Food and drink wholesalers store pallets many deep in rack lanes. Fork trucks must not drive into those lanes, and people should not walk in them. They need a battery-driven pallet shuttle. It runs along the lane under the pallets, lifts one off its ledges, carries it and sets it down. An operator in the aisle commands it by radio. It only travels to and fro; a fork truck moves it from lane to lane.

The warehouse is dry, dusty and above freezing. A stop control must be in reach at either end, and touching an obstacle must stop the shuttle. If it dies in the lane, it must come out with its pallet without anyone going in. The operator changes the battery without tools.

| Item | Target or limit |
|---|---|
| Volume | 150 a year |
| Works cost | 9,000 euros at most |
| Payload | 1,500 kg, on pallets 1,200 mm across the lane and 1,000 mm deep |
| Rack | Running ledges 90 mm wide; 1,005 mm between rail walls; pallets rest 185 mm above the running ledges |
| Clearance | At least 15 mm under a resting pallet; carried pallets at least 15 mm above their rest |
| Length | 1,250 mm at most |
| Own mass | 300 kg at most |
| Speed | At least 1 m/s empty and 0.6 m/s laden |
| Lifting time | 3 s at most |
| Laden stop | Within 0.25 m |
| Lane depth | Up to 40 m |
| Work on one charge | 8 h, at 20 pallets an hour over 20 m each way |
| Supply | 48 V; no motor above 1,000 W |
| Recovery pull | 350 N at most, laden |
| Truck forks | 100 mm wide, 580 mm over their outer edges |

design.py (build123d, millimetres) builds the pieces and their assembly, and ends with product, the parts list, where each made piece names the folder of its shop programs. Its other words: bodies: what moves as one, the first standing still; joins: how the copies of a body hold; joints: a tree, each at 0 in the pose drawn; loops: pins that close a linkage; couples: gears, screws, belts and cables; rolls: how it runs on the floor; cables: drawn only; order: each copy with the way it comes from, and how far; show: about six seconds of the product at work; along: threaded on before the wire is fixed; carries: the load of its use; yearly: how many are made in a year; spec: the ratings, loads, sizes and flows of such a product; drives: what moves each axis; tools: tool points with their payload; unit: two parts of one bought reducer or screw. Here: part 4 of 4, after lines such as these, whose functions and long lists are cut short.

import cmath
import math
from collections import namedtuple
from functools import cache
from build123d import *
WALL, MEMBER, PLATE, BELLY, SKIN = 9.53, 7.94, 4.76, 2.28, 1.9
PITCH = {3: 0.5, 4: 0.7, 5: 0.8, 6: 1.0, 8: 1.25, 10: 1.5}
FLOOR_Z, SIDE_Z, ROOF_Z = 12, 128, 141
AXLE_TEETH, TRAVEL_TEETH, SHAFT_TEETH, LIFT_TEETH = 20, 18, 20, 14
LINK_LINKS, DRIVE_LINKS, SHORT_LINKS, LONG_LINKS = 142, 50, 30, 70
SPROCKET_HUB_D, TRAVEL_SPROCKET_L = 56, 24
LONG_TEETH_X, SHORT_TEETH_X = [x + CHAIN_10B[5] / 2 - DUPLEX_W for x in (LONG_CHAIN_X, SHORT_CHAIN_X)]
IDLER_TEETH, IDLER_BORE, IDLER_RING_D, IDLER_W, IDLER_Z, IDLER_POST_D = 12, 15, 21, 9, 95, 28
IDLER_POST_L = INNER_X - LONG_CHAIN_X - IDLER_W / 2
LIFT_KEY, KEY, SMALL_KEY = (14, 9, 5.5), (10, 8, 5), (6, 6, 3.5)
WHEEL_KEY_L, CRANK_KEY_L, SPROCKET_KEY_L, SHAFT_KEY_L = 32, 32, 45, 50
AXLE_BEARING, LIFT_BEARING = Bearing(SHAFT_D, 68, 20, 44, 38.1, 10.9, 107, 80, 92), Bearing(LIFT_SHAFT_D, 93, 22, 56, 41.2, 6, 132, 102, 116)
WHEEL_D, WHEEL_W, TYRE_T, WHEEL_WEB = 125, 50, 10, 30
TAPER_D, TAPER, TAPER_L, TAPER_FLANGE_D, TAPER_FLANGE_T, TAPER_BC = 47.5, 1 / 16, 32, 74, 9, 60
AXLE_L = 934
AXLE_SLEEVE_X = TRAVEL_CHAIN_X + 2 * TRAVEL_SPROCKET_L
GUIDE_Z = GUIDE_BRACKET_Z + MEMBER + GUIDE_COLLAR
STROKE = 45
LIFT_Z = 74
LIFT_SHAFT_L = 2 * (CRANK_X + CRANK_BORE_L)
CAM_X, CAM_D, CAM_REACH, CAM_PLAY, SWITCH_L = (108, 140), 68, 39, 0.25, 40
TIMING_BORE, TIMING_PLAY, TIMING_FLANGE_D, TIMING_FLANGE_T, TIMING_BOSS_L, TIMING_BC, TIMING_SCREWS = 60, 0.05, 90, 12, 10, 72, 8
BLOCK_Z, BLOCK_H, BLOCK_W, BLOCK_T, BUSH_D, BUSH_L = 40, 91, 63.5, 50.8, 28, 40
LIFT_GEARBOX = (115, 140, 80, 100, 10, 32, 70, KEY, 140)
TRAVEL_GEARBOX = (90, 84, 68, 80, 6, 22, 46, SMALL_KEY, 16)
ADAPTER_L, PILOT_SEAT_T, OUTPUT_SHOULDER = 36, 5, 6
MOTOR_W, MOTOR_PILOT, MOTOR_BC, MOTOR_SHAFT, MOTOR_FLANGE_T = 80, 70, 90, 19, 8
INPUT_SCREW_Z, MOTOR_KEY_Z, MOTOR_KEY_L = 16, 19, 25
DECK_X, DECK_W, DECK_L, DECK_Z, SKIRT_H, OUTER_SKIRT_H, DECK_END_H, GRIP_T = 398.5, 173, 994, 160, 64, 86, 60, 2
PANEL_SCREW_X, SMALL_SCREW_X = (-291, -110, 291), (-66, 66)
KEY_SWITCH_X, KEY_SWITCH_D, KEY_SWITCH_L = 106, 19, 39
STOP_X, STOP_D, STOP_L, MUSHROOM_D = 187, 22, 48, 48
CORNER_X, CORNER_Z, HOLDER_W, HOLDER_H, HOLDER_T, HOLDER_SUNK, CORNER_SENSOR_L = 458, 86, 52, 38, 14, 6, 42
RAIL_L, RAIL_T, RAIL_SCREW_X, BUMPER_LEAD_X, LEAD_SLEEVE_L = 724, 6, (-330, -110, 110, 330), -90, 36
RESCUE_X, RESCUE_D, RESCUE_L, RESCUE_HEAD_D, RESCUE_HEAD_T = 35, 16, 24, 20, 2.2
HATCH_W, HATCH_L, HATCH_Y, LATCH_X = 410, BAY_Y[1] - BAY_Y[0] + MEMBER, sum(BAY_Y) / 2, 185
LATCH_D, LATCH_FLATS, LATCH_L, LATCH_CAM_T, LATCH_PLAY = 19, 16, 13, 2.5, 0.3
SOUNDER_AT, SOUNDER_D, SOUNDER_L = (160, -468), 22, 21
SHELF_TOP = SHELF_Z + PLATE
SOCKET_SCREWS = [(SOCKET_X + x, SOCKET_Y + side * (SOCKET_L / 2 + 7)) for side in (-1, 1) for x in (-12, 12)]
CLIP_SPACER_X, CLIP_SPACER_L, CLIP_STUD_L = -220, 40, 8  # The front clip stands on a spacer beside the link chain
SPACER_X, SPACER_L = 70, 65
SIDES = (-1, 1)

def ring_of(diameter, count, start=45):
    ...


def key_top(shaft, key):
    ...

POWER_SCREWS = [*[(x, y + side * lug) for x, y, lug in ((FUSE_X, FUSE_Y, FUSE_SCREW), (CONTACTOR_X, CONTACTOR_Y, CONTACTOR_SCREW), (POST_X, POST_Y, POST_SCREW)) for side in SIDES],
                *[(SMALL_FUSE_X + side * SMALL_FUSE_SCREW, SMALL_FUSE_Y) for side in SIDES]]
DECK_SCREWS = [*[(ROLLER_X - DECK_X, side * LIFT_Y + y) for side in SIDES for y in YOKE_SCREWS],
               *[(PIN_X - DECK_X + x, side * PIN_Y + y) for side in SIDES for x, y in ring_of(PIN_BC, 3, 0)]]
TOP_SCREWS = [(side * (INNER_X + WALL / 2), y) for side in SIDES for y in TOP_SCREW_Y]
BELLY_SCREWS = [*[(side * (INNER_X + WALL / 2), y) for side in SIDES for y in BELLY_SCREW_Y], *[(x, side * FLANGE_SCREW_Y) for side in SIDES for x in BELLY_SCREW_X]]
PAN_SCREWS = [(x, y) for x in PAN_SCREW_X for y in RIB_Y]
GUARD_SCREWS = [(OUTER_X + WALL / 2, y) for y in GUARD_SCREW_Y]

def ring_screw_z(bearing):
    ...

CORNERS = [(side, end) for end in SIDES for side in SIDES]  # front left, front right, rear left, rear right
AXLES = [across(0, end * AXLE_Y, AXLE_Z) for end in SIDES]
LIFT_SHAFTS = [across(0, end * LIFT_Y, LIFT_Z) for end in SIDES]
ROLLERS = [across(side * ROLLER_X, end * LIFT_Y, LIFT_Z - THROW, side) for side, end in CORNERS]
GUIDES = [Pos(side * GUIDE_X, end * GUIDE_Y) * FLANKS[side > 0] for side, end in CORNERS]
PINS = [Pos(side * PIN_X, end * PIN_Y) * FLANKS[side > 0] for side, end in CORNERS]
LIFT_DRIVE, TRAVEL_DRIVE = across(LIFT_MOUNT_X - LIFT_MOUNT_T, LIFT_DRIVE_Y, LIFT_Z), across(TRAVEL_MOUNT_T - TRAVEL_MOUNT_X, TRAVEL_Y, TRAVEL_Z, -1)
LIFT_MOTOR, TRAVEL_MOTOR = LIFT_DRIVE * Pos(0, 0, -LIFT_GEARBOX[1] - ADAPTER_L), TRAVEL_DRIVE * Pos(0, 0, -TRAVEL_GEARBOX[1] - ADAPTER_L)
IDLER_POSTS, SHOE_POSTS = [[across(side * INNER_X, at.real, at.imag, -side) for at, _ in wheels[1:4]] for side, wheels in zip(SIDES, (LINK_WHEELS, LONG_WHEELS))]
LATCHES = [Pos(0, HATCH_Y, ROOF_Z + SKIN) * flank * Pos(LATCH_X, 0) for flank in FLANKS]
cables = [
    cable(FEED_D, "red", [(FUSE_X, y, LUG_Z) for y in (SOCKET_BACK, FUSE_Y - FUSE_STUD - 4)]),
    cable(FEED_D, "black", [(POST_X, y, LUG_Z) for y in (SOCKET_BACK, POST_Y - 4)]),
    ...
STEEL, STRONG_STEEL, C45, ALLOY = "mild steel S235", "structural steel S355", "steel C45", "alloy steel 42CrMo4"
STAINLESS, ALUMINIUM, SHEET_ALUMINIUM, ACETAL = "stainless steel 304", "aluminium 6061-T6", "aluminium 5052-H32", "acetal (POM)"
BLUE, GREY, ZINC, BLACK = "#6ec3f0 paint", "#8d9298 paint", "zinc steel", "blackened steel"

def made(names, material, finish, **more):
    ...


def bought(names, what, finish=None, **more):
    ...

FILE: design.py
def thread(size, start, end, male=False, pitch=None):
    return {"male": male, "d": size, "pitch": pitch or PITCH[size], "from": list(start), "to": list(end)}


def stud(size, length, pitch=None):
    return [thread(size, (0, 0, 0), (0, 0, -length), True, pitch)]


def insert_bearing(name, bearing, what, outer_grams, inner_grams):
    screw = thread(6, *[(diameter / 2, 0, ring_screw_z(bearing)) for diameter in (bearing.ring_d, bearing.shaft)])
    return {**bought([f"{name} outer ring"], what, "steel", material="steel", grams=outer_grams),
            **bought([f"{name} inner ring"], what, "steel", material="steel", grams=inner_grams, threads=[screw])}


def geared_motor(name, gearbox, motor, case_grams, stator_grams, output_grams, rating):
    """The parts of a planetary gearbox and of its servo motor."""
    back = -gearbox[1] - ADAPTER_L
    reducer = f"{name.lower()} planetary gearbox {gearbox[0]} mm {gearbox[8]}:1, keyed input, keyed shaft {gearbox[5]} mm, {rating}"
    holes = [*[thread(gearbox[4], (x, y, 0), (x, y, -20)) for x, y in ring_of(gearbox[3], 4)], *[thread(6, (x, y, back), (x, y, back + 15)) for x, y in ring_of(MOTOR_BC, 4)]]
    return {
        **bought([f"{name} gearbox"], reducer, "#9aa0a6 paint", material="steel", grams=case_grams, threads=holes),
        **bought([f"{name} gearbox output"], reducer, "steel", material="steel", grams=output_grams),
        **bought([f"{name} gearbox input"], reducer, "steel", material="steel", grams=250, threads=[thread(6, (18, 0, back + INPUT_SCREW_Z), (key_top(MOTOR_SHAFT, SMALL_KEY), 0, back + INPUT_SCREW_Z))]),
        **bought([f"{name} stator"], motor, "black paint", material="steel", grams=stator_grams),
        **bought([f"{name} rotor"], motor, "steel", material="steel", grams=950),
        **bought([f"{name} brake"], motor, "black paint", material="steel", grams=750),
        **bought([f"{name} encoder"], motor, "black plastic", material="aluminium", grams=200),
    }


SCREWS = {
    "ISO4762 M3x16": ["Pallet sensor screw"], "ISO4762 M4x8": ["Laser screw", "Unit screw", "Precharge screw", "Clip screw"], "ISO4762 M4x10": ["Tray screw", "Switchgear screw"],
    "ISO4762 M6x16": ["Cover screw"], "ISO4762 M6x20": ["Motor screw"], "ISO4762 M6x25": ["Travel gearbox screw", "Wheel screw", "Timing screw"],
    "ISO4762 M8x16": ["Bracket screw"], "ISO4762 M8x25": ["Block screw", "Travel plate screw"], "ISO4762 M8x30": ["Lift plate screw"], "ISO4762 M8x35": ["Guide screw"],
    "ISO4762 M10x25": ["Lift gearbox screw"], "ISO4762 M10x60": ["Post screw"], "ISO4017 M10x25": ["Housing screw"],
    "ISO10642 M5x12": ["Spacer foot screw"], "ISO10642 M5x20": ["Rail screw", "Keeper screw"],
    "ISO10642 M6x16": ["Cartridge screw", "Roller screw", "Battery pin screw"], "ISO10642 M6x25": ["Deck screw", "Jack screw"], "ISO10642 M8x25": ["Crank screw"],
    "ISO7380 M3x6": ["Board screw"], "ISO7380 M4x10": ["Small panel screw", "Duct screw", "Latch screw"],
    "ISO7380 M5x8": ["Belly screw", "Pan screw"], "ISO7380 M5x10": ["Spacer screw", "Top screw", "Guard screw"], "ISO7380 M8x12": ["Panel screw"],
    "ISO4026 M5x8": ["Cam set screw"], "ISO4026 M6x6": ["Bearing set screw"], "ISO4026 M6x8": ["Input set screw", "Sprocket set screw"],
    "ISO7089 M4": ["Latch washer"], "ISO7089 M6": ["Timing washer"], "ISO7089 M8": ["Guide washer", "Plate washer"], "ISO7089 M10": ["Post washer"], "ISO4035 M12x1": ["Sensor nut", "Switch nut", "Antenna nut"],
    "STANDOFF M3x10": ["Standoff"], "BEARING 6001": ["Guide inner ring", "Guide outer ring"],
}
AXLE_INSERT, LIFT_INSERT = "sealed insert ball bearing 1 1/4 inch with aligning ring 68 x 20", "sealed insert ball bearing 1 3/4 inch with aligning ring 93 x 22"
TRACK_ROLLER, MOTOR_BRAKE = "sealed track roller NUTR20, 20 x 47 x 25", "with key, 24 V brake for 3.2 Nm and 500 J a stop, and absolute multiturn encoder"
KEY_SWITCH, STOP_SWITCH, METER, LATCH = "key switch 19 mm 24 V", "emergency stop switch 22 mm 24 V, two break contacts", "charge display 24 V 0.5 W with CAN input", "quarter-turn latch 19 mm with stops and detent"
DRIVE_WHEEL, GUIDE_WHEEL = "drive wheel 125 x 50, cast polyurethane bonded to steel, 650 kg, taper bore", "guide roller 60 x 22, cast polyurethane bonded to steel, bore 28"
IDLER, SOCKET = "idler sprocket 08B-1, 12 teeth, with sealed ball bearing, bore 15", "floating blind-mate battery socket 48 V 80 A with four signal contacts"

pieces = {
    **made(["Inner wall", "Outer wall", "Bay member", "Rib", "End beam", "Plate lug"], STRONG_STEEL, BLUE),
    **made(["Cross member"], STRONG_STEEL, BLUE, threads=[thread(12, (x, LIFT_Z, MEMBER), (x, LIFT_Z, 0), pitch=1) for x in CAM_X]),
    **made(["Battery tray", "Power shelf"], STEEL, BLUE),
    **made(["Cartridge", "Lift cartridge", "Pinion housing", "Guide bracket", "Guide spacer", "Roller washer", "Switch cam", "Axle sleeve", "Idler post", "Yoke keeper", "Battery pin"], STEEL, ZINC),
    **made(["Front tray", "Rear tray"], SHEET_ALUMINIUM, "aluminium"),
    **made(["Axle"], ALLOY, BLACK),  # Bar as sold, quenched and tempered: the chains bend the axle at a keyseat
    **made(["Guide post", "Axle sprocket", "Travel sprocket", "Shaft sprocket", "Timing hub", "Timing sprocket", "Lift sprocket", "Guide pin"], C45, BLACK),
    **made(["Lift shaft", "Crank", "Yoke"], ALLOY, BLACK),
    **made(["Lift motor plate", "Travel motor plate", "Guide block"], ALUMINIUM, "aluminium"),
    **made(["Chain shoe"], ACETAL, "white plastic"),
    **made(["Sensor holder"], ALUMINIUM, "white paint", threads=[thread(12, (0, 0, HOLDER_T - 1), (0, 0, 0), pitch=1)]),
    **made(["Deck", "Deck end"], STEEL, GREY),
    **made(["Deck saddle"], STRONG_STEEL, GREY),
    **made(["Deck grip"], "rubber NBR", "#74787c rubber"),
    **made(["Fork pad"], "rubber NBR", "black rubber"),
    **made(["End cover"], ALUMINIUM, BLUE),
    **made(["Panel"], SHEET_ALUMINIUM, "#70726b paint"),
    **made(["Laser window"], "acrylic", "#5a1414 plastic"),
    **made(["Sensor window"], "acrylic", "clear"),
    **made(["Bumper rail"], "aluminium 6063-T6", "aluminium"),
    **made(["Top cover", "Hatch"], STAINLESS, "stainless steel"),
    **made(["Belly sheet", "Side pan", "Wheel guard"], STEEL, "#4b4e54 paint"),
    **made(["Front board", "Rear board", "Controller board"], "FR4", "green plastic"),
    **{name: {"bought": what, **({"finish": ZINC} if "7380" in what else {})} for what, names in SCREWS.items() for name in names},
    **{name: {"bought": f"parallel key DIN 6885 A {key[0]} x {key[1]} x {length}", "finish": "steel", "material": "steel"}
       for name, key, length in (("Wheel key", KEY, WHEEL_KEY_L), ("Sprocket key", KEY, SPROCKET_KEY_L),
                                 ("Crank key", LIFT_KEY, CRANK_KEY_L), ("Shaft key", LIFT_KEY, SHAFT_KEY_L), ("Cam key", LIFT_KEY, SHAFT_KEY_L))},
    **bought(["Housing washer"], "thick washer DIN 7349 M10, 10.5 x 25 x 4", ZINC, material="steel"),
    **bought(["Wheel hub"], DRIVE_WHEEL, ZINC, material="steel", threads=[thread(6, (x, y, WHEEL_WEB), (x, y, WHEEL_WEB - 18)) for x, y in ring_of(TAPER_BC, 3, 0)]),
    **bought(["Tyre"], DRIVE_WHEEL, "#34302c plastic", material="polyurethane", grams=225),
    **bought(["Taper bush"], "split taper clamping bush with flange, bore 1 1/4 inch, keyed", BLACK, material="steel"),
    **bought(["Guide hub"], GUIDE_WHEEL, ZINC, material="steel"),
    **bought(["Guide tyre"], GUIDE_WHEEL, "#34302c plastic", material="polyurethane", grams=32),
    **bought(["Guide bush"], "self-lubricating PTFE-lined plain bush 25 x 28 x 40", "bronze", material="bronze"),
    **bought(["Idler sprocket", "Idler inner ring"], IDLER, "steel", material="steel"),
    **bought(["Slot nut"], "T-slot nut DIN 508 M10 x 12", BLACK, material="steel", threads=[thread(10, (0, 0, -7), (0, 0, 7))]),
    **insert_bearing("Bearing", AXLE_BEARING, AXLE_INSERT, 270, 210),
    **insert_bearing("Lift bearing", LIFT_BEARING, LIFT_INSERT, 480, 300),
    **bought(["Pinion inner ring", "Pinion outer ring"], "sealed ball bearing 61909 with C3 clearance, 45 x 68 x 12", "steel", material="steel", grams=70),
    **bought(["Roller inner ring", "Roller outer ring"], TRACK_ROLLER, "steel", material="steel"),
    **{name: {"bought": f"roller chain {size}, {links} links", "finish": BLACK, "material": "steel", "grams": round(links * grams)}
       for name, size, links, grams in (("Drive chain", "08B-1", DRIVE_LINKS, 8.9), ("Link chain", "08B-1", LINK_LINKS, 8.9),
                                        ("Long lift chain", "10B-2", LONG_LINKS, 29), ("Short lift chain", "10B-2", SHORT_LINKS, 29))},
    **geared_motor("Lift", LIFT_GEARBOX, f"servo motor 48 V 750 W 2.4 Nm 3000 rpm {MOTOR_BRAKE}", 5200, 2000, 4500, "for 310 Nm rated and 500 Nm peak"),
    **geared_motor("Travel", TRAVEL_GEARBOX, f"servo motor 48 V 1000 W 3.2 Nm 3000 rpm {MOTOR_BRAKE}", 2700, 2300, 1500, "output bearings for 3.2 kN radial"),
    **{f"{name} lamp": {"bought": f"{name.lower()} LED indicator lamp 16 mm 24 V 0.5 W", "finish": f"{colour} plastic", "material": "PC", "grams": 10}
       for name, colour in (("Amber", "#f08a1e"), ("Blue", "#1e6fe0"), ("Red", "#d42020"), ("Green", "#20d060"))},
    **bought(["Battery meter"], METER, "#8c8a84 plastic", material="ABS", grams=55),
    **bought(["Meter lens"], METER, "#8a1a14 plastic", material="PC", grams=3),
    **bought(["Key switch"], KEY_SWITCH, "chrome", material="zinc", grams=35, threads=stud(KEY_SWITCH_D, 14, 1)),
    **bought(["Key barrel"], KEY_SWITCH, "#3a2020 plastic", material="zinc", grams=8),
    **bought(["Key switch nut"], "panel nut M19 x 1", "brass", material="brass", threads=[thread(KEY_SWITCH_D, (0, 0, 0), (0, 0, 4), pitch=1)]),
    **bought(["Stop switch"], STOP_SWITCH, "black plastic", material="PA6", grams=40, threads=stud(STOP_D, 16, 1.5)),
    **bought(["Stop button"], STOP_SWITCH, "#e0202a plastic", material="PA6", grams=15),
    **bought(["Stop nut", "Sounder nut"], "panel nut M22 x 1.5", "black plastic", material="PA6", threads=[thread(STOP_D, (0, 0, 0), (0, 0, 5), pitch=1.5)]),
    **bought(["Rocker switch"], "momentary rocker switch 24 V 6 A", "black plastic", material="PA6", grams=9),
    **bought(["Bumper"], "safety switching edge 24 V, 30 x 26, two break contacts", "black rubber", material="rubber EPDM", grams=380),
    **bought(["Buffer"], "rubber buffer 40 x 30 with M8 stud", "black rubber", material="rubber NR", grams=55, threads=stud(8, 14)),
    **bought(["Corner sensor"], "photoelectric rail-end sensor M12 24 V", "#30343a plastic", material="brass", grams=22, threads=stud(12, CORNER_SENSOR_L, 1)),
    **bought(["Lift switch"], "inductive proximity sensor M12 24 V, range 4 mm", "chrome", material="brass", grams=24, threads=stud(12, SWITCH_L, 1)),
    **bought(["Laser sensor"], "laser distance sensor 24 V 0.7 W, 0.03 to 10 m, on an angled foot", "black plastic", material="ABS", grams=60),
    **bought(["Pallet sensor"], "photoelectric pallet sensor 24 V", "black plastic", material="ABS", grams=12),
    **bought(["Battery"], "LiFePO4 battery pack 48 V 30 Ah with protection board, thermistors, CAN and touch-proof contacts", "#2c2f33 paint", material="steel", grams=15000),
    **bought(["Battery socket"], SOCKET, "#707478 plastic", material="PBT-GF30", grams=130),
    **bought(["Socket insert"], SOCKET, "black plastic", material="PBT-GF30", grams=70),
    **bought(["Main fuse"], "bolt-in fuse 63 A 80 V in its holder", "black plastic", material="PBT-GF30", grams=110),
    **bought(["Contactor"], "DC contactor 48 V 100 A with 24 V coil and mirror contact", "black plastic", material="PBT-GF30", grams=190),
    **bought(["Precharge relay"], "precharge relay 48 V with 22 ohm resistor and 24 V coil", "black plastic", material="PBT-GF30", grams=90),
    **bought(["Minus post"], "insulated terminal post 100 A", "black plastic", material="PBT-GF30", grams=40),
    **bought(["Control fuse"], "blade fuse 5 A 80 V in its holder", "black plastic", material="PBT-GF30", grams=25),
    **bought(["Servo drive"], "servo drive 48 V 25 A, 60 A peak, with 24 V logic supply, CAN, quick-stop input, two-channel STO and a brake switch", "black paint", material="aluminium", grams=450),
    **bought(["Safety relay"], "configurable safety relay 24 V, three two-channel inputs, monitored reset, feedback loop, CAN, one instant output and five delayed by 0.6 s", "yellow plastic", material="PA6", grams=160),
    **bought(["Radio receiver"], "radio receiver module 433 MHz 24 V", "#c8ccd0 plastic", material="ABS", grams=90),
    **bought(["Converter"], "DC converter 48 V to 24 V 75 W with on/off input", "aluminium", material="aluminium", grams=200),
    **bought(["Antenna"], "puck antenna 433 MHz with plug-in lead", "black plastic", material="ABS", grams=35, threads=stud(12, 11, 1)),
    **bought(["Sounder"], "panel sounder 22 mm 24 V 0.5 W, sealed to IP67, with gasket", "black plastic", material="PA6", grams=15, threads=stud(SOUNDER_D, SOUNDER_L, 1.5)),
    **bought(["Rescue socket"], "panel socket M16, 2 poles, 24 V 5 A, sealed to IP67", "black plastic", material="PA6", grams=8, threads=stud(RESCUE_D, RESCUE_L, 1.5)),
    **bought(["Rescue nut"], "panel nut M16 x 1.5", "brass", material="brass", threads=[thread(RESCUE_D, (0, 0, 0), (0, 0, 4), pitch=1.5)]),
    **bought(["Tray spacer"], "hexagon spacer M5 x 65", ZINC, material="steel", threads=[thread(5, (0, 0, 0), (0, 0, 10)), thread(5, (0, 0, SPACER_L), (0, 0, SPACER_L - 10))]),
    **bought(["Clip spacer"], "hexagon spacer M4 x 40, male and female", ZINC, material="steel", threads=[*stud(4, CLIP_STUD_L), thread(4, (0, 0, CLIP_SPACER_L), (0, 0, CLIP_SPACER_L - 10))]),
    **bought(["Wear strip"], "self-adhesive nylon wear strip 25 x 3, of which 1 mm is acrylic foam tape", "white plastic", material="PA6"),
    **bought(["Cable clip"], "screw-on cable clip 7 x 14", "black plastic", material="PA6"),
    **bought(["Cable duct"], "cable duct 25 x 25", "#8d9298 plastic", material="PVC"),
    **bought(["Blanking cap"], "snap-in blanking cap 85 mm", "black plastic", material="PA6"),
    **bought(["Grommet"], "snap-in grommet 14 mm, bore 10", "black rubber", material="rubber"),
    **bought(["Latch housing"], LATCH, "#b4b8bc plastic", material="PA6"),
    **bought(["Latch knob"], LATCH, "chrome", material="zinc", threads=[thread(4, (0, 0, -LATCH_L - 2.05), (0, 0, 7.95 - LATCH_L))]),
    **bought(["Latch cam"], "cranked cam for a quarter-turn latch", ZINC, material="steel"),
}

X, Y, Z = [1, 0, 0], [0, 1, 0], [0, 0, 1]
LEFT, RIGHT, FRONT, REAR, BELOW = [-1, 0, 0], X, [0, -1, 0], Y, [0, 0, -1]
CORNER_NAMES, IDLER_NAMES = ["front left", "front right", "rear left", "rear right"], ["front idler", "take-up idler", "rear idler"]


def copies(names, *numbers):
    """The copies of these pieces that bear these numbers."""
    return [f"{name}-{number}" for name in ([names] if isinstance(names, str) else names) for number in numbers]


def batch(names, k, size):
    """The k-th lot of so many copies, counted from 1."""
    return copies(names, *range(size * (k - 1) + 1, size * k + 1))


def first(names, count):
    return batch(names, 1, count)


def axle_body(k):
    sprockets = (1,) if k == 1 else (2, 3)
    return [*copies(["Axle", "Sprocket key", "Axle sleeve"], k), *copies(["Axle sprocket", "Sprocket set screw"], *sprockets),
            *batch(["Wheel key", "Wheel hub", "Tyre", "Taper bush", "Bearing inner ring", "Bearing set screw"], k, 2), *batch("Wheel screw", k, 6)]


def lift_shaft_body(k):
    return [*copies(["Lift shaft", "Shaft key"], k), f"Sprocket set screw-{k + 4}", *batch("Bearing set screw", k + 2, 2),
            *batch(["Lift bearing inner ring", "Crank key", "Crank", "Crank screw", "Roller inner ring", "Roller washer", "Roller screw"], k, 2)]


def deck_body(k):
    return [*copies(["Deck", "Deck grip"], k), *batch(["Deck end", "Deck saddle"], k, 2), *copies(["Yoke", "Yoke keeper", "Guide pin"], k, k + 2),
            *batch("Deck screw", k, len(DECK_SCREWS)), *batch("Keeper screw", k, 2), *batch("Keeper screw", k + 2, 2)]


bodies = {
    "frame": [],
    "front axle": axle_body(1),
    "rear axle": axle_body(2),
    "travel output": ["Travel gearbox output-1", "Travel sprocket-1", "Sprocket set screw-4"],
    "travel rotor": ["Travel rotor-1", "Travel gearbox input-1", "Input set screw-2"],
    "front lift shaft": [*lift_shaft_body(1), "Shaft sprocket-1", "Cam key-1", *first(["Switch cam", "Cam set screw"], 2)],
    "rear lift shaft": [*lift_shaft_body(2), "Timing hub-1", "Timing sprocket-1", *first(["Timing washer", "Timing screw"], TIMING_SCREWS)],
    "lift output": ["Lift gearbox output-1", "Lift sprocket-1", "Sprocket set screw-7", *first("Pinion inner ring", 2)],
    "lift rotor": ["Lift rotor-1", "Lift gearbox input-1", "Input set screw-1"],
    "left deck": deck_body(1),
    "right deck": deck_body(2),
    **{f"{name} roller": [f"Roller outer ring-{k}"] for k, name in enumerate(CORNER_NAMES, 1)},
    **{f"{name} guide wheel": [*copies(["Guide hub", "Guide tyre"], k), *batch("Guide outer ring", k, 2)] for k, name in enumerate(CORNER_NAMES, 1)},
    **{name: [f"Idler sprocket-{k}"] for k, name in enumerate(IDLER_NAMES, 1)},
    "hatch": ["Hatch-1", *first("Latch housing", 2)],
    **{f"{name} latch": copies(["Latch knob", "Latch cam", "Latch washer", "Latch screw"], k) for k, name in enumerate(("left", "right"), 1)},
    "battery": ["Battery-1"],
}


def pairs(piece, other, count, kind, each_has=1):
    """Joins each copy of a piece to the copy of the other that carries it."""
    return [[f"{piece}-{k + 1}", f"{other}-{k // each_has + 1}", kind] for k in range(count)]


joins = [
    *[[part, wall, "weld"] for part in first(["Cross member", "Bay member"], 2) for wall in first("Inner wall", 2)],
    *[[beam, wall, "weld"] for beam in first("End beam", 2) for wall in first(["Inner wall", "Outer wall"], 2)],
    *pairs("Rib", "Inner wall", 8, "weld", 4), *pairs("Rib", "Outer wall", 8, "weld", 4),
    *[[lug, member, "weld"] for k in (1, 2) for lug, member in zip(batch("Plate lug", k, 2), copies(["Cross member", "Bay member"], k))],
    *pairs("Deck end", "Deck", 4, "weld", 2), *pairs("Deck saddle", "Deck", 4, "weld", 2),
    *[["Battery tray-1", member, "weld"] for member in first("Bay member", 2)],
    *[["Power shelf-1", member, "weld"] for member in ("Bay member-2", "Cross member-2")],
    *pairs("Taper bush", "Axle", 4, "clamp", 2),
    *pairs("Bearing outer ring", "Cartridge", 4, "press"), *pairs("Lift bearing outer ring", "Lift cartridge", 4, "press"),
    *pairs("Pinion inner ring", "Lift sprocket", 2, "press", 2), ["Pinion outer ring-1", "Lift motor plate-1", "press"],
    *pairs("Guide outer ring", "Guide hub", 8, "press", 2), *pairs("Guide bush", "Guide block", 8, "press", 2),
    *[[standoff, "Front tray-1" if k < 8 else "Rear tray-1", "press"] for k, standoff in enumerate(first("Standoff", 12))],
    *[join for name in ("Amber lamp", "Blue lamp", "Red lamp", "Green lamp", "Battery meter", "Rocker switch") for join in pairs(name, "Panel", 2, "snap")],
    *pairs("Latch housing", "Hatch", 2, "snap", 2), *pairs("Bumper", "Bumper rail", 2, "snap"),
    *[[f"Grommet-{k + 1}", f"{'Inner' if k < 4 else 'Outer'} wall-{k % 2 + 1}", "snap"] for k in range(8)],
    *[[f"Blanking cap-{k + 1}", f"Outer wall-{k % 2 + 1}", "snap"] for k in range(4)],
    *pairs("Deck grip", "Deck", 2, "glue"), *pairs("Laser window", "End cover", 2, "glue"), ["Wear strip-1", "Belly sheet-1", "glue"],
    *pairs("Sensor window", "Top cover", 4, "glue", 4), *pairs("Fork pad", "Belly sheet", 4, "glue", 4),
]


def hinge(name, place, moves=None, on="frame", axis=X, **more):
    return {"name": name, "type": "hinge", "on": on, "moves": moves or name, "at": list(place.position), "axis": axis, **more}


def slide(name, place, length, **more):
    return {"name": name, "type": "slide", "on": "frame", "moves": name, "at": list(place.position), "axis": Z, "range": [0, length], **more}


UNLATCHED = {"left latch": 90, "right latch": 90}
joints = [
    hinge("travel", AXLES[1], "rear axle"),
    hinge("front axle", AXLES[0]),
    hinge("travel output", TRAVEL_DRIVE),
    hinge("travel rotor", TRAVEL_MOTOR),
    # The cranks rise toward the front, so the long chain pulls with its lower run, and its shoes bear only the slack one
    hinge("lift", LIFT_SHAFTS[0], "front lift shaft", axis=LEFT, range=[0, 180]),
    hinge("rear lift shaft", LIFT_SHAFTS[1], axis=LEFT),
    hinge("lift output", LIFT_DRIVE, axis=LEFT),
    hinge("lift rotor", LIFT_MOTOR, axis=LEFT),
    *[hinge(f"{name} roller", place, on=f"{name.split()[0]} lift shaft") for name, place in zip(CORNER_NAMES, ROLLERS)],
    *[slide(f"{name} deck", place * Pos(0, 0, BLOCK_Z), STROKE) for name, place in zip(("left", "right"), PINS)],
    *[hinge(f"{name} guide wheel", place * Pos(0, 0, GUIDE_Z), axis=Z) for name, place in zip(CORNER_NAMES, GUIDES)],
    *[hinge(name, post * Pos(0, 0, IDLER_POST_L)) for name, post in zip(IDLER_NAMES, IDLER_POSTS)],
    slide("hatch", Pos(0, HATCH_Y, ROOF_Z), 200, comes_out=True, holds_by="hand", after=UNLATCHED),
    *[hinge(f"{name} latch", place, on="hatch", axis=Z, range=[0, 90], holds_by=copies(["Latch knob", "Latch housing"], k)) for k, (name, place) in enumerate(zip(("left", "right"), LATCHES), 1)],
    slide("battery", Pos(0, HATCH_Y, SHELF_TOP), 150, comes_out=True, holds_by="hand", after={**UNLATCHED, "hatch": 200}),
]


def put(what, way=None, travel=None, **more):
    return {"put": [what] if isinstance(what, str) else what, **({"from": way, "travel": travel} if way else {}), **more}


def group(name, steps, way=None, travel=None, **more):
    """Builds a group aside, and puts it in."""
    return [{"group": name, "steps": steps}, put(f"@{name}", way, travel, **more)]


def back(way):
    return [-c for c in way]


def lower(what, way, travel, height=140):
    """Comes into the frame from this height, and then goes home against this way."""
    return put(what, path=[[c * travel for c in way], [0, 0, height]])


def cartridge_steps(k, out):
    """Axle cartridges come straight from outside."""
    steps = [put(f"Cartridge-{k}"), put(copies(["Bearing outer ring", "Bearing inner ring"], k), back(out), 35)]
    return [*group(f"cartridge {k}", steps, out, 90), put(batch("Cartridge screw", k, 4), out, 20)]


def lift_cartridge_steps(k, out):
    """Lift cartridges drop into the side bay first."""
    steps = [put(f"Lift cartridge-{k}"), put(copies(["Lift bearing outer ring", "Lift bearing inner ring"], k), back(out), 35)]
    return [*group(f"lift cartridge {k}", steps, path=[[93 * out[0], 0, 0], [0, 0, 150]]), put(batch("Cartridge screw", k + 4, 4), out, 20)]


def hung_on(sprocket, shaft, drawn_back, way, travel=33):
    """The shaft is drawn back in its far bearing, takes the sprocket on its end, and is pushed home."""
    return put(sprocket, path=[[travel * c for c in way], [0, 0, 130]], aside={copy: [-drawn_back * c for c in way] for copy in shaft})


def axle_steps(k, sprockets):
    shaft = copies(["Axle", "Sprocket key"], k)
    return [*group(f"axle {k}", [put(shaft[0]), put(shaft[1], Z, 12)], LEFT, AXLE_L), *cartridge_steps(2 * k, RIGHT),
            *[hung_on(f"Axle sprocket-{n}", shaft, AXLE_L / 2 - x, LEFT) for n, x in sprockets], put(f"Axle sleeve-{k}", LEFT, 220), *cartridge_steps(2 * k - 1, LEFT)]


def lift_shaft_steps(k, sprocket, fittings=()):
    shaft, travel = [put(f"Lift shaft-{k}"), put(f"Shaft key-{k}", Z, 12), *fittings], 25
    return [*group(f"lift shaft {k}", shaft, RIGHT, LIFT_SHAFT_L + 70), *lift_cartridge_steps(2 * k - 1, LEFT),
            hung_on(sprocket, [copy for step in shaft for copy in step["put"]], LIFT_SHAFT_L / 2 - SHORT_TEETH_X - travel + 1, RIGHT, travel), *lift_cartridge_steps(2 * k, RIGHT)]


def lift_corner_steps(k, out):
    return [put(f"Crank key-{k}", Z, 12), put(f"Crank-{k}", out, 110), put(f"Crank screw-{k}", out, 60),
            put(copies(["Roller inner ring", "Roller outer ring"], k), out, 50), put(f"Roller washer-{k}", out, 25), put(f"Roller screw-{k}", out, 35),
            put(f"Blanking cap-{k}", out, 15)]


def wheel_steps(k, out):
    wheel = [put(copies(["Wheel hub", "Tyre"], k)), put(f"Taper bush-{k}", out, WHEEL_W)]
    guide_wheel = [put(copies(["Guide hub", "Guide tyre"], k)), put(copies(["Guide inner ring", "Guide outer ring"], 2 * k - 1), BELOW, 12),
                   put(f"Guide spacer-{k}", Z, 20), put(copies(["Guide inner ring", "Guide outer ring"], 2 * k), Z, 12), put(f"Guide post-{k}", BELOW, 28)]
    guide = [put(f"Guide bracket-{k}"), *group(f"guide wheel {k}", guide_wheel, Z, 65), put(f"Guide washer-{k}", Z, 10), put(f"Guide screw-{k}", Z, 40)]
    return [put(f"Wheel key-{k}", Z, 12), *group(f"wheel {k}", wheel, out, 50), put(batch("Wheel screw", k, 3), out, 30),
            *group(f"guide {k}", guide, out, 75), put(batch("Bracket screw", k, 2), out, 20)]


def guide_block_steps(k, out):
    """The block hangs finger-tight on its upper screws until the deck's pins have lined it up."""
    block = [put(f"Guide block-{k}"), put(f"Guide bush-{2 * k - 1}", BELOW, 45), put(f"Guide bush-{2 * k}", Z, 45)]
    return [*group(f"guide block {k}", block, Z, 100), put(batch("Block screw", 2 * k, 2), out, 30)]


def deck_steps(k, out):
    """A deck gets its pins and yokes on the bench. Its blocks are tightened before the side pan goes on, the upper screws under the raised skirt."""
    steps = [put(f"Deck-{k}"), put(batch(["Deck saddle", "Deck end"], k, 2), BELOW, 90), put(copies(["Guide pin", "Yoke"], k, k + 2), BELOW, 90),
             put(batch("Deck screw", k, len(DECK_SCREWS)), Z, 30), put(f"Deck grip-{k}", Z, 5)]
    return [*group(f"deck {k}", steps, Z, 150), put([*batch("Block screw", 2 * k - 1, 2), *batch("Block screw", 2 * k + 3, 2)], out, 30),
            put(copies("Yoke keeper", k, k + 2), BELOW, 25), put([*batch("Keeper screw", k, 2), *batch("Keeper screw", k + 2, 2)], BELOW, 25)]


def post_steps(k, inward, wheel):
    post = [put(f"Idler post-{k}"), put(wheel, inward, 12), put(f"Post washer-{k}", inward, 20)]
    return [lower(f"Slot nut-{k}", back(inward), 10), *group(f"post {k}", post, inward, 60), put(f"Post screw-{k}", inward, 80)]


def drive_steps(name, k, out, end, on_plate, on_shaft):
    """A geared motor is built on its plate and lowered in; its jack screw is reached from the battery bay, its clamp screws along the motor."""
    motor = copies([f"{name} stator", f"{name} rotor", f"{name} brake", f"{name} encoder"], 1)
    steps = [put(copies([f"{name} gearbox", f"{name} gearbox input", f"{name} gearbox output"], 1)),
             put(motor, back(out), 40), put(batch("Motor screw", k, 4), back(out), 25), put(f"Input set screw-{k}", Z, 35),
             *on_plate, put(first(f"{name} gearbox screw", 4), out, 40), *on_shaft]
    clamps = [step for row, height in ((0, -40), (1, 40)) for step in (lower(batch("Plate washer", k, 4)[row::2], back(out), 10, height),
                                                                       lower(first(f"{name} plate screw", 4)[row::2], back(out), 35, height))]
    return [*group(f"{name.lower()} drive", steps, Z, 140), put(f"Jack screw-{k}", back(end), 30), *clamps]


def end_steps(k, out):
    fittings = [*copies(["Amber lamp", "Blue lamp", "Red lamp", "Green lamp", "Rocker switch"], k)]
    panel = [put(f"Panel-{k}"), put(fittings, out, 45), put(copies(["Battery meter", "Meter lens"], k), out, 30),
             put(copies(["Key switch", "Key barrel"], k), out, 45), put(copies(["Stop switch", "Stop button"], k), out, 55),
             put(copies(["Key switch nut", "Stop nut"], k), back(out), 50)]
    cover = [put(f"End cover-{k}"), put(f"Laser window-{k}", out, 15), *group(f"panel {k}", panel, out, 60),
             put([*batch("Panel screw", k, len(PANEL_SCREW_X)), *batch("Small panel screw", k, len(SMALL_SCREW_X))], out, 20),
             put(f"Bumper rail-{k}", out, 10), put(batch("Rail screw", k, 4), out, 25), put(f"Bumper-{k}", out, LEAD_SLEEVE_L), put(batch("Buffer", k, 2), out, 20)]
    return [put([f"Laser sensor-{k}", *batch("Pallet sensor", k, 2)], Z, 35), put([*batch("Laser screw", k, 2), *batch("Pallet sensor screw", k, 4)], back(out), 18),
            *group(f"end cover {k}", cover, out, 45), lower(batch("Cover screw", k, 4), back(out), 45),
            put(batch("Sensor holder", k, 2), out, 10), put(batch("Corner sensor", k, 2), out, 45), put(batch("Sensor nut", k, 2), back(out), 15)]


def tray_steps(k, tray, units, boards, unit_screws, standoffs, tray_screws):
    steps = [put(tray), put(copies("Standoff", *standoffs), BELOW, 12), put([f"Servo drive-{k}", *units], Z, 10), put(copies("Unit screw", *unit_screws), Z, 12),
             put(boards, Z, 10), put(copies("Board screw", *standoffs), Z, 10)]
    return [put(batch("Tray spacer", k, 2), Z, 10), put(batch("Spacer foot screw", k, 2), BELOW, 15),
            *group(f"tray {k}", steps, Z, 70), put([*batch("Spacer screw", k, 2), *copies("Tray screw", *tray_screws)], Z, 15)]


OUTWARD = [(k, [side, 0, 0]) for k, (side, _) in enumerate(CORNERS, 1)]
hatch_steps = [put("Hatch-1"), *[put(copies(["Latch housing", "Latch knob"], k), Z, 20) for k in (1, 2)],
               *[put(first(name, 2), BELOW, 16) for name in ("Latch cam", "Latch washer", "Latch screw")]]
top_steps = [put("Top cover-1"), put(["Antenna-1", "Sounder-1", *first("Sensor window", 4)], Z, 25), put(["Antenna nut-1", "Sounder nut-1"], BELOW, 25)]
cam_steps = [put("Cam key-1", Z, 12), put("Switch cam-2", LEFT, 520), put("Switch cam-1", LEFT, 490), put(first("Cam set screw", 2), Z, 12)]
# The timing screws are drawn up last, with both shafts at bottom dead centre and the long chain taut
timing_steps = [put("Timing hub-1"), put("Timing sprocket-1", RIGHT, 50), *[put(first(name, TIMING_SCREWS), LEFT, 30) for name in ("Timing washer", "Timing screw")]]
PINION_RINGS = ["Pinion inner ring", "Pinion outer ring"]
pinion_steps = [put("Lift motor plate-1"), put(copies(PINION_RINGS, 1), LEFT, 25), put("Lift sprocket-1", RIGHT, 20), put(copies(PINION_RINGS, 2), RIGHT, 15)]

order = [
    # Frame
    put("Inner wall-1"), put(first(["Cross member", "Bay member"], 2), RIGHT, 15), put([*first("Plate lug", 4), "Battery tray-1", "Power shelf-1"], Z, 135), put("Inner wall-2", RIGHT, 15),
    put(batch("Rib", 1, 4), LEFT, 10), put(batch("Rib", 2, 4), RIGHT, 10), put("Outer wall-1", LEFT, 15), put("Outer wall-2", RIGHT, 15),
    put("End beam-1", FRONT, 45), put("End beam-2", REAR, 45),
    *[put(f"Grommet-{k + shift}", out if shift else back(out), 15) for shift in (0, 4) for k, out in OUTWARD],
    lower(first("Lift switch", 2), FRONT, 40), lower(first("Switch nut", 2), FRONT, 15),
    # Shafts
    *axle_steps(1, [(1, AXLE_SLEEVE_X)]), *axle_steps(2, [(3, AXLE_SLEEVE_X - TRAVEL_SPROCKET_L), (2, AXLE_SLEEVE_X)]),
    *lift_shaft_steps(1, "Shaft sprocket-1", cam_steps), {"group": "timing wheel", "steps": timing_steps}, *lift_shaft_steps(2, "@timing wheel"),
    put([*first("Bearing set screw", 8), *copies("Sprocket set screw", 1, 2, 3, 5, 6)], Z, 12),
    *[step for k, out in OUTWARD for step in lift_corner_steps(k, out)],
    # Drives
    *[step for k in (1, 2, 3) for step in post_steps(k, RIGHT, copies(["Idler inner ring", "Idler sprocket"], k)) + post_steps(k + 3, LEFT, f"Chain shoe-{k}")],
    *drive_steps("Lift", 1, RIGHT, FRONT, group("pinion", pinion_steps, RIGHT, 75), [put("Sprocket set screw-7", Z, 12), put("Pinion housing-1", RIGHT, 15)]),
    lower(first("Housing washer", 2), RIGHT, 5), lower(first("Housing screw", 2), RIGHT, 30),
    *drive_steps("Travel", 2, LEFT, REAR, [put("Travel motor plate-1", LEFT, 75)], [put("Travel sprocket-1", LEFT, 55), put("Sprocket set screw-4", Z, 12)]),
    put(first("Cable duct", 2), Z, 30), lower(batch("Duct screw", 1, 2), RIGHT, 35), lower(batch("Duct screw", 2, 2), LEFT, 35),
    *[step for k, out in OUTWARD for step in guide_block_steps(k, out)],
    put(first(["Drive chain", "Link chain", "Long lift chain", "Short lift chain"], 1), in_place="wound"),  # Laid round, and closed with a connecting link
    # Ends, wheels and electrics
    put(first("Rescue socket", 2), BELOW, 30), put(first("Rescue nut", 2), Z, 130),
    *end_steps(1, FRONT), *end_steps(2, REAR),
    *[step for k, out in OUTWARD for step in wheel_steps(k, out)],
    put(first(["Battery socket", "Socket insert"], 1), Z, 130), put(first(["Main fuse", "Control fuse", "Contactor", "Precharge relay", "Minus post"], 1), Z, 130),
    put([*first("Switchgear screw", len(SOCKET_SCREWS + POWER_SCREWS)), *first("Precharge screw", 2)], Z, 12),
    *[step for k in (1, 2) for step in (put(f"Battery pin-{k}", Z, 130), put(f"Battery pin screw-{k}", BELOW, 20))],
    put("Clip spacer-1", Z, 15), put(first("Cable clip", 2), Z, 10), put(first("Clip screw", 2), Z, 15),
    *tray_steps(1, "Front tray-1", ["Safety relay-1"], ["Front board-1", "Controller board-1"], range(1, 7), range(1, 9), (1, 2, 3)),
    *tray_steps(2, "Rear tray-1", ["Radio receiver-1", "Converter-1"], ["Rear board-1"], range(7, 15), range(9, 13), (4, 5)),
    # Decks and covers
    put(first("Wheel guard", 2), Z, 40), put(first("Guard screw", 2 * len(GUARD_SCREWS)), Z, 15),
    *deck_steps(1, LEFT), *deck_steps(2, RIGHT),
    *group("belly", [put("Belly sheet-1"), put("Wear strip-1", Z, 5), put(first("Fork pad", 4), BELOW, 5)], BELOW, 20), put(first("Side pan", 2), BELOW, 120),
    put([*first("Belly screw", len(BELLY_SCREWS)), *first("Pan screw", 2 * len(PAN_SCREWS))], BELOW, 15),
    put("Battery-1", Z, 130), *group("hatch", hatch_steps, Z, 25), *group("top", top_steps, Z, 30), put(first("Top screw", len(TOP_SCREWS)), Z, 15),
]

# Ratings at the joint: motor torque x gearbox x chain x efficiency. The lift's peak is limited in its drive to what the gearbox bears.
PAYLOAD_KG, GRAVITY = 1500, 9.81
TRAVEL_RATIO, LIFT_RATIO = TRAVEL_GEARBOX[8] * AXLE_TEETH / TRAVEL_TEETH, LIFT_GEARBOX[8] * SHAFT_TEETH / LIFT_TEETH
TRAVEL_TORQUE, LIFT_TORQUE = round(3.2 * TRAVEL_RATIO * 0.9), round(2.4 * LIFT_RATIO * 0.865)
MOTOR_SPEED = 3000 * 6

product = {
    "name": "Two-way radio pallet shuttle",
    "yearly": 150,
    "pieces": pieces,
    "bodies": bodies,
    "joins": joins,
    "joints": joints,
    "loops": [{"between": [f"{name} deck", f"front {name} roller"], "type": "slot", "at": list(place.position), "axis": X, "along": Y} for name, place in zip(("left", "right"), ROLLERS)],
    "couples": [
        {"follows": "front axle", "drive": "travel", "between": ["Axle sprocket-1", "Axle sprocket-2"], "belt": "Link chain-1"},
        *[{"follows": name, "drive": "travel", "ratio": sense * AXLE_TEETH / IDLER_TEETH, "between": [f"Idler sprocket-{k}", "Axle sprocket-2"], "belt": "Link chain-1", "crossed": sense < 0}
          for k, (name, sense) in enumerate(zip(IDLER_NAMES, (1, -1, 1)), 1)],
        {"follows": "travel output", "drive": "travel", "ratio": AXLE_TEETH / TRAVEL_TEETH, "between": ["Travel sprocket-1", "Axle sprocket-3"], "belt": "Drive chain-1"},
        {"follows": "travel rotor", "drive": "travel output", "ratio": TRAVEL_GEARBOX[8], "between": ["Travel gearbox input-1", "Travel gearbox output-1"], "unit": True},
        {"follows": "lift output", "drive": "lift", "ratio": SHAFT_TEETH / LIFT_TEETH, "between": ["Lift sprocket-1", "Shaft sprocket-1"], "belt": "Short lift chain-1"},
        {"follows": "rear lift shaft", "drive": "lift output", "ratio": LIFT_TEETH / SHAFT_TEETH, "between": ["Timing sprocket-1", "Lift sprocket-1"], "belt": "Long lift chain-1"},
        {"follows": "lift rotor", "drive": "lift output", "ratio": LIFT_GEARBOX[8], "between": ["Lift gearbox input-1", "Lift gearbox output-1"], "unit": True},
    ],
    "drives": [
        {"joint": "travel", "by": ["Travel stator-1", "Travel rotor-1"], "rated": TRAVEL_TORQUE, "peak": 2.5 * TRAVEL_TORQUE, "speed": round(MOTOR_SPEED / TRAVEL_RATIO), "brake": True},
        {"joint": "lift", "by": ["Lift stator-1", "Lift rotor-1"], "rated": LIFT_TORQUE, "peak": round(1.2 * LIFT_TORQUE), "speed": round(MOTOR_SPEED / LIFT_RATIO), "brake": True},
    ],
    "tools": [{"on": f"Deck-{k}", "at": [side * DECK_X, 0, DECK_Z], "payload_kg": PAYLOAD_KG / 2} for k, side in enumerate(SIDES, 1)],
    "rolls": {"along": Y, "wheels": [["front axle", "Tyre-1"], ["front axle", "Tyre-2"], ["travel", "Tyre-3"], ["travel", "Tyre-4"]], "driven_by": "travel"},
    "carries": [{"on": first("Deck", 2), "newtons": PAYLOAD_KG * GRAVITY}],
    "cables": cables,
    "order": order,
    "show": [{"move": {"lift": 180}, "seconds": 2}, {"move": {"travel": -720}, "seconds": 1.5}, {"move": {"lift": 0}, "seconds": 2}, {"move": {"travel": 0}, "seconds": 1.5}],
    "spec": {"grams": 240000, "size": [1000, 1108, 162], "volts": 48, "watts": 1000, "run_hours": 8,
             "work": [{"drive": "lift", "by": "motor", "out": "left deck", "travel": STROKE, "newtons": PAYLOAD_KG * GRAVITY, "rated": 1000 * LIFT_TORQUE}]},
}
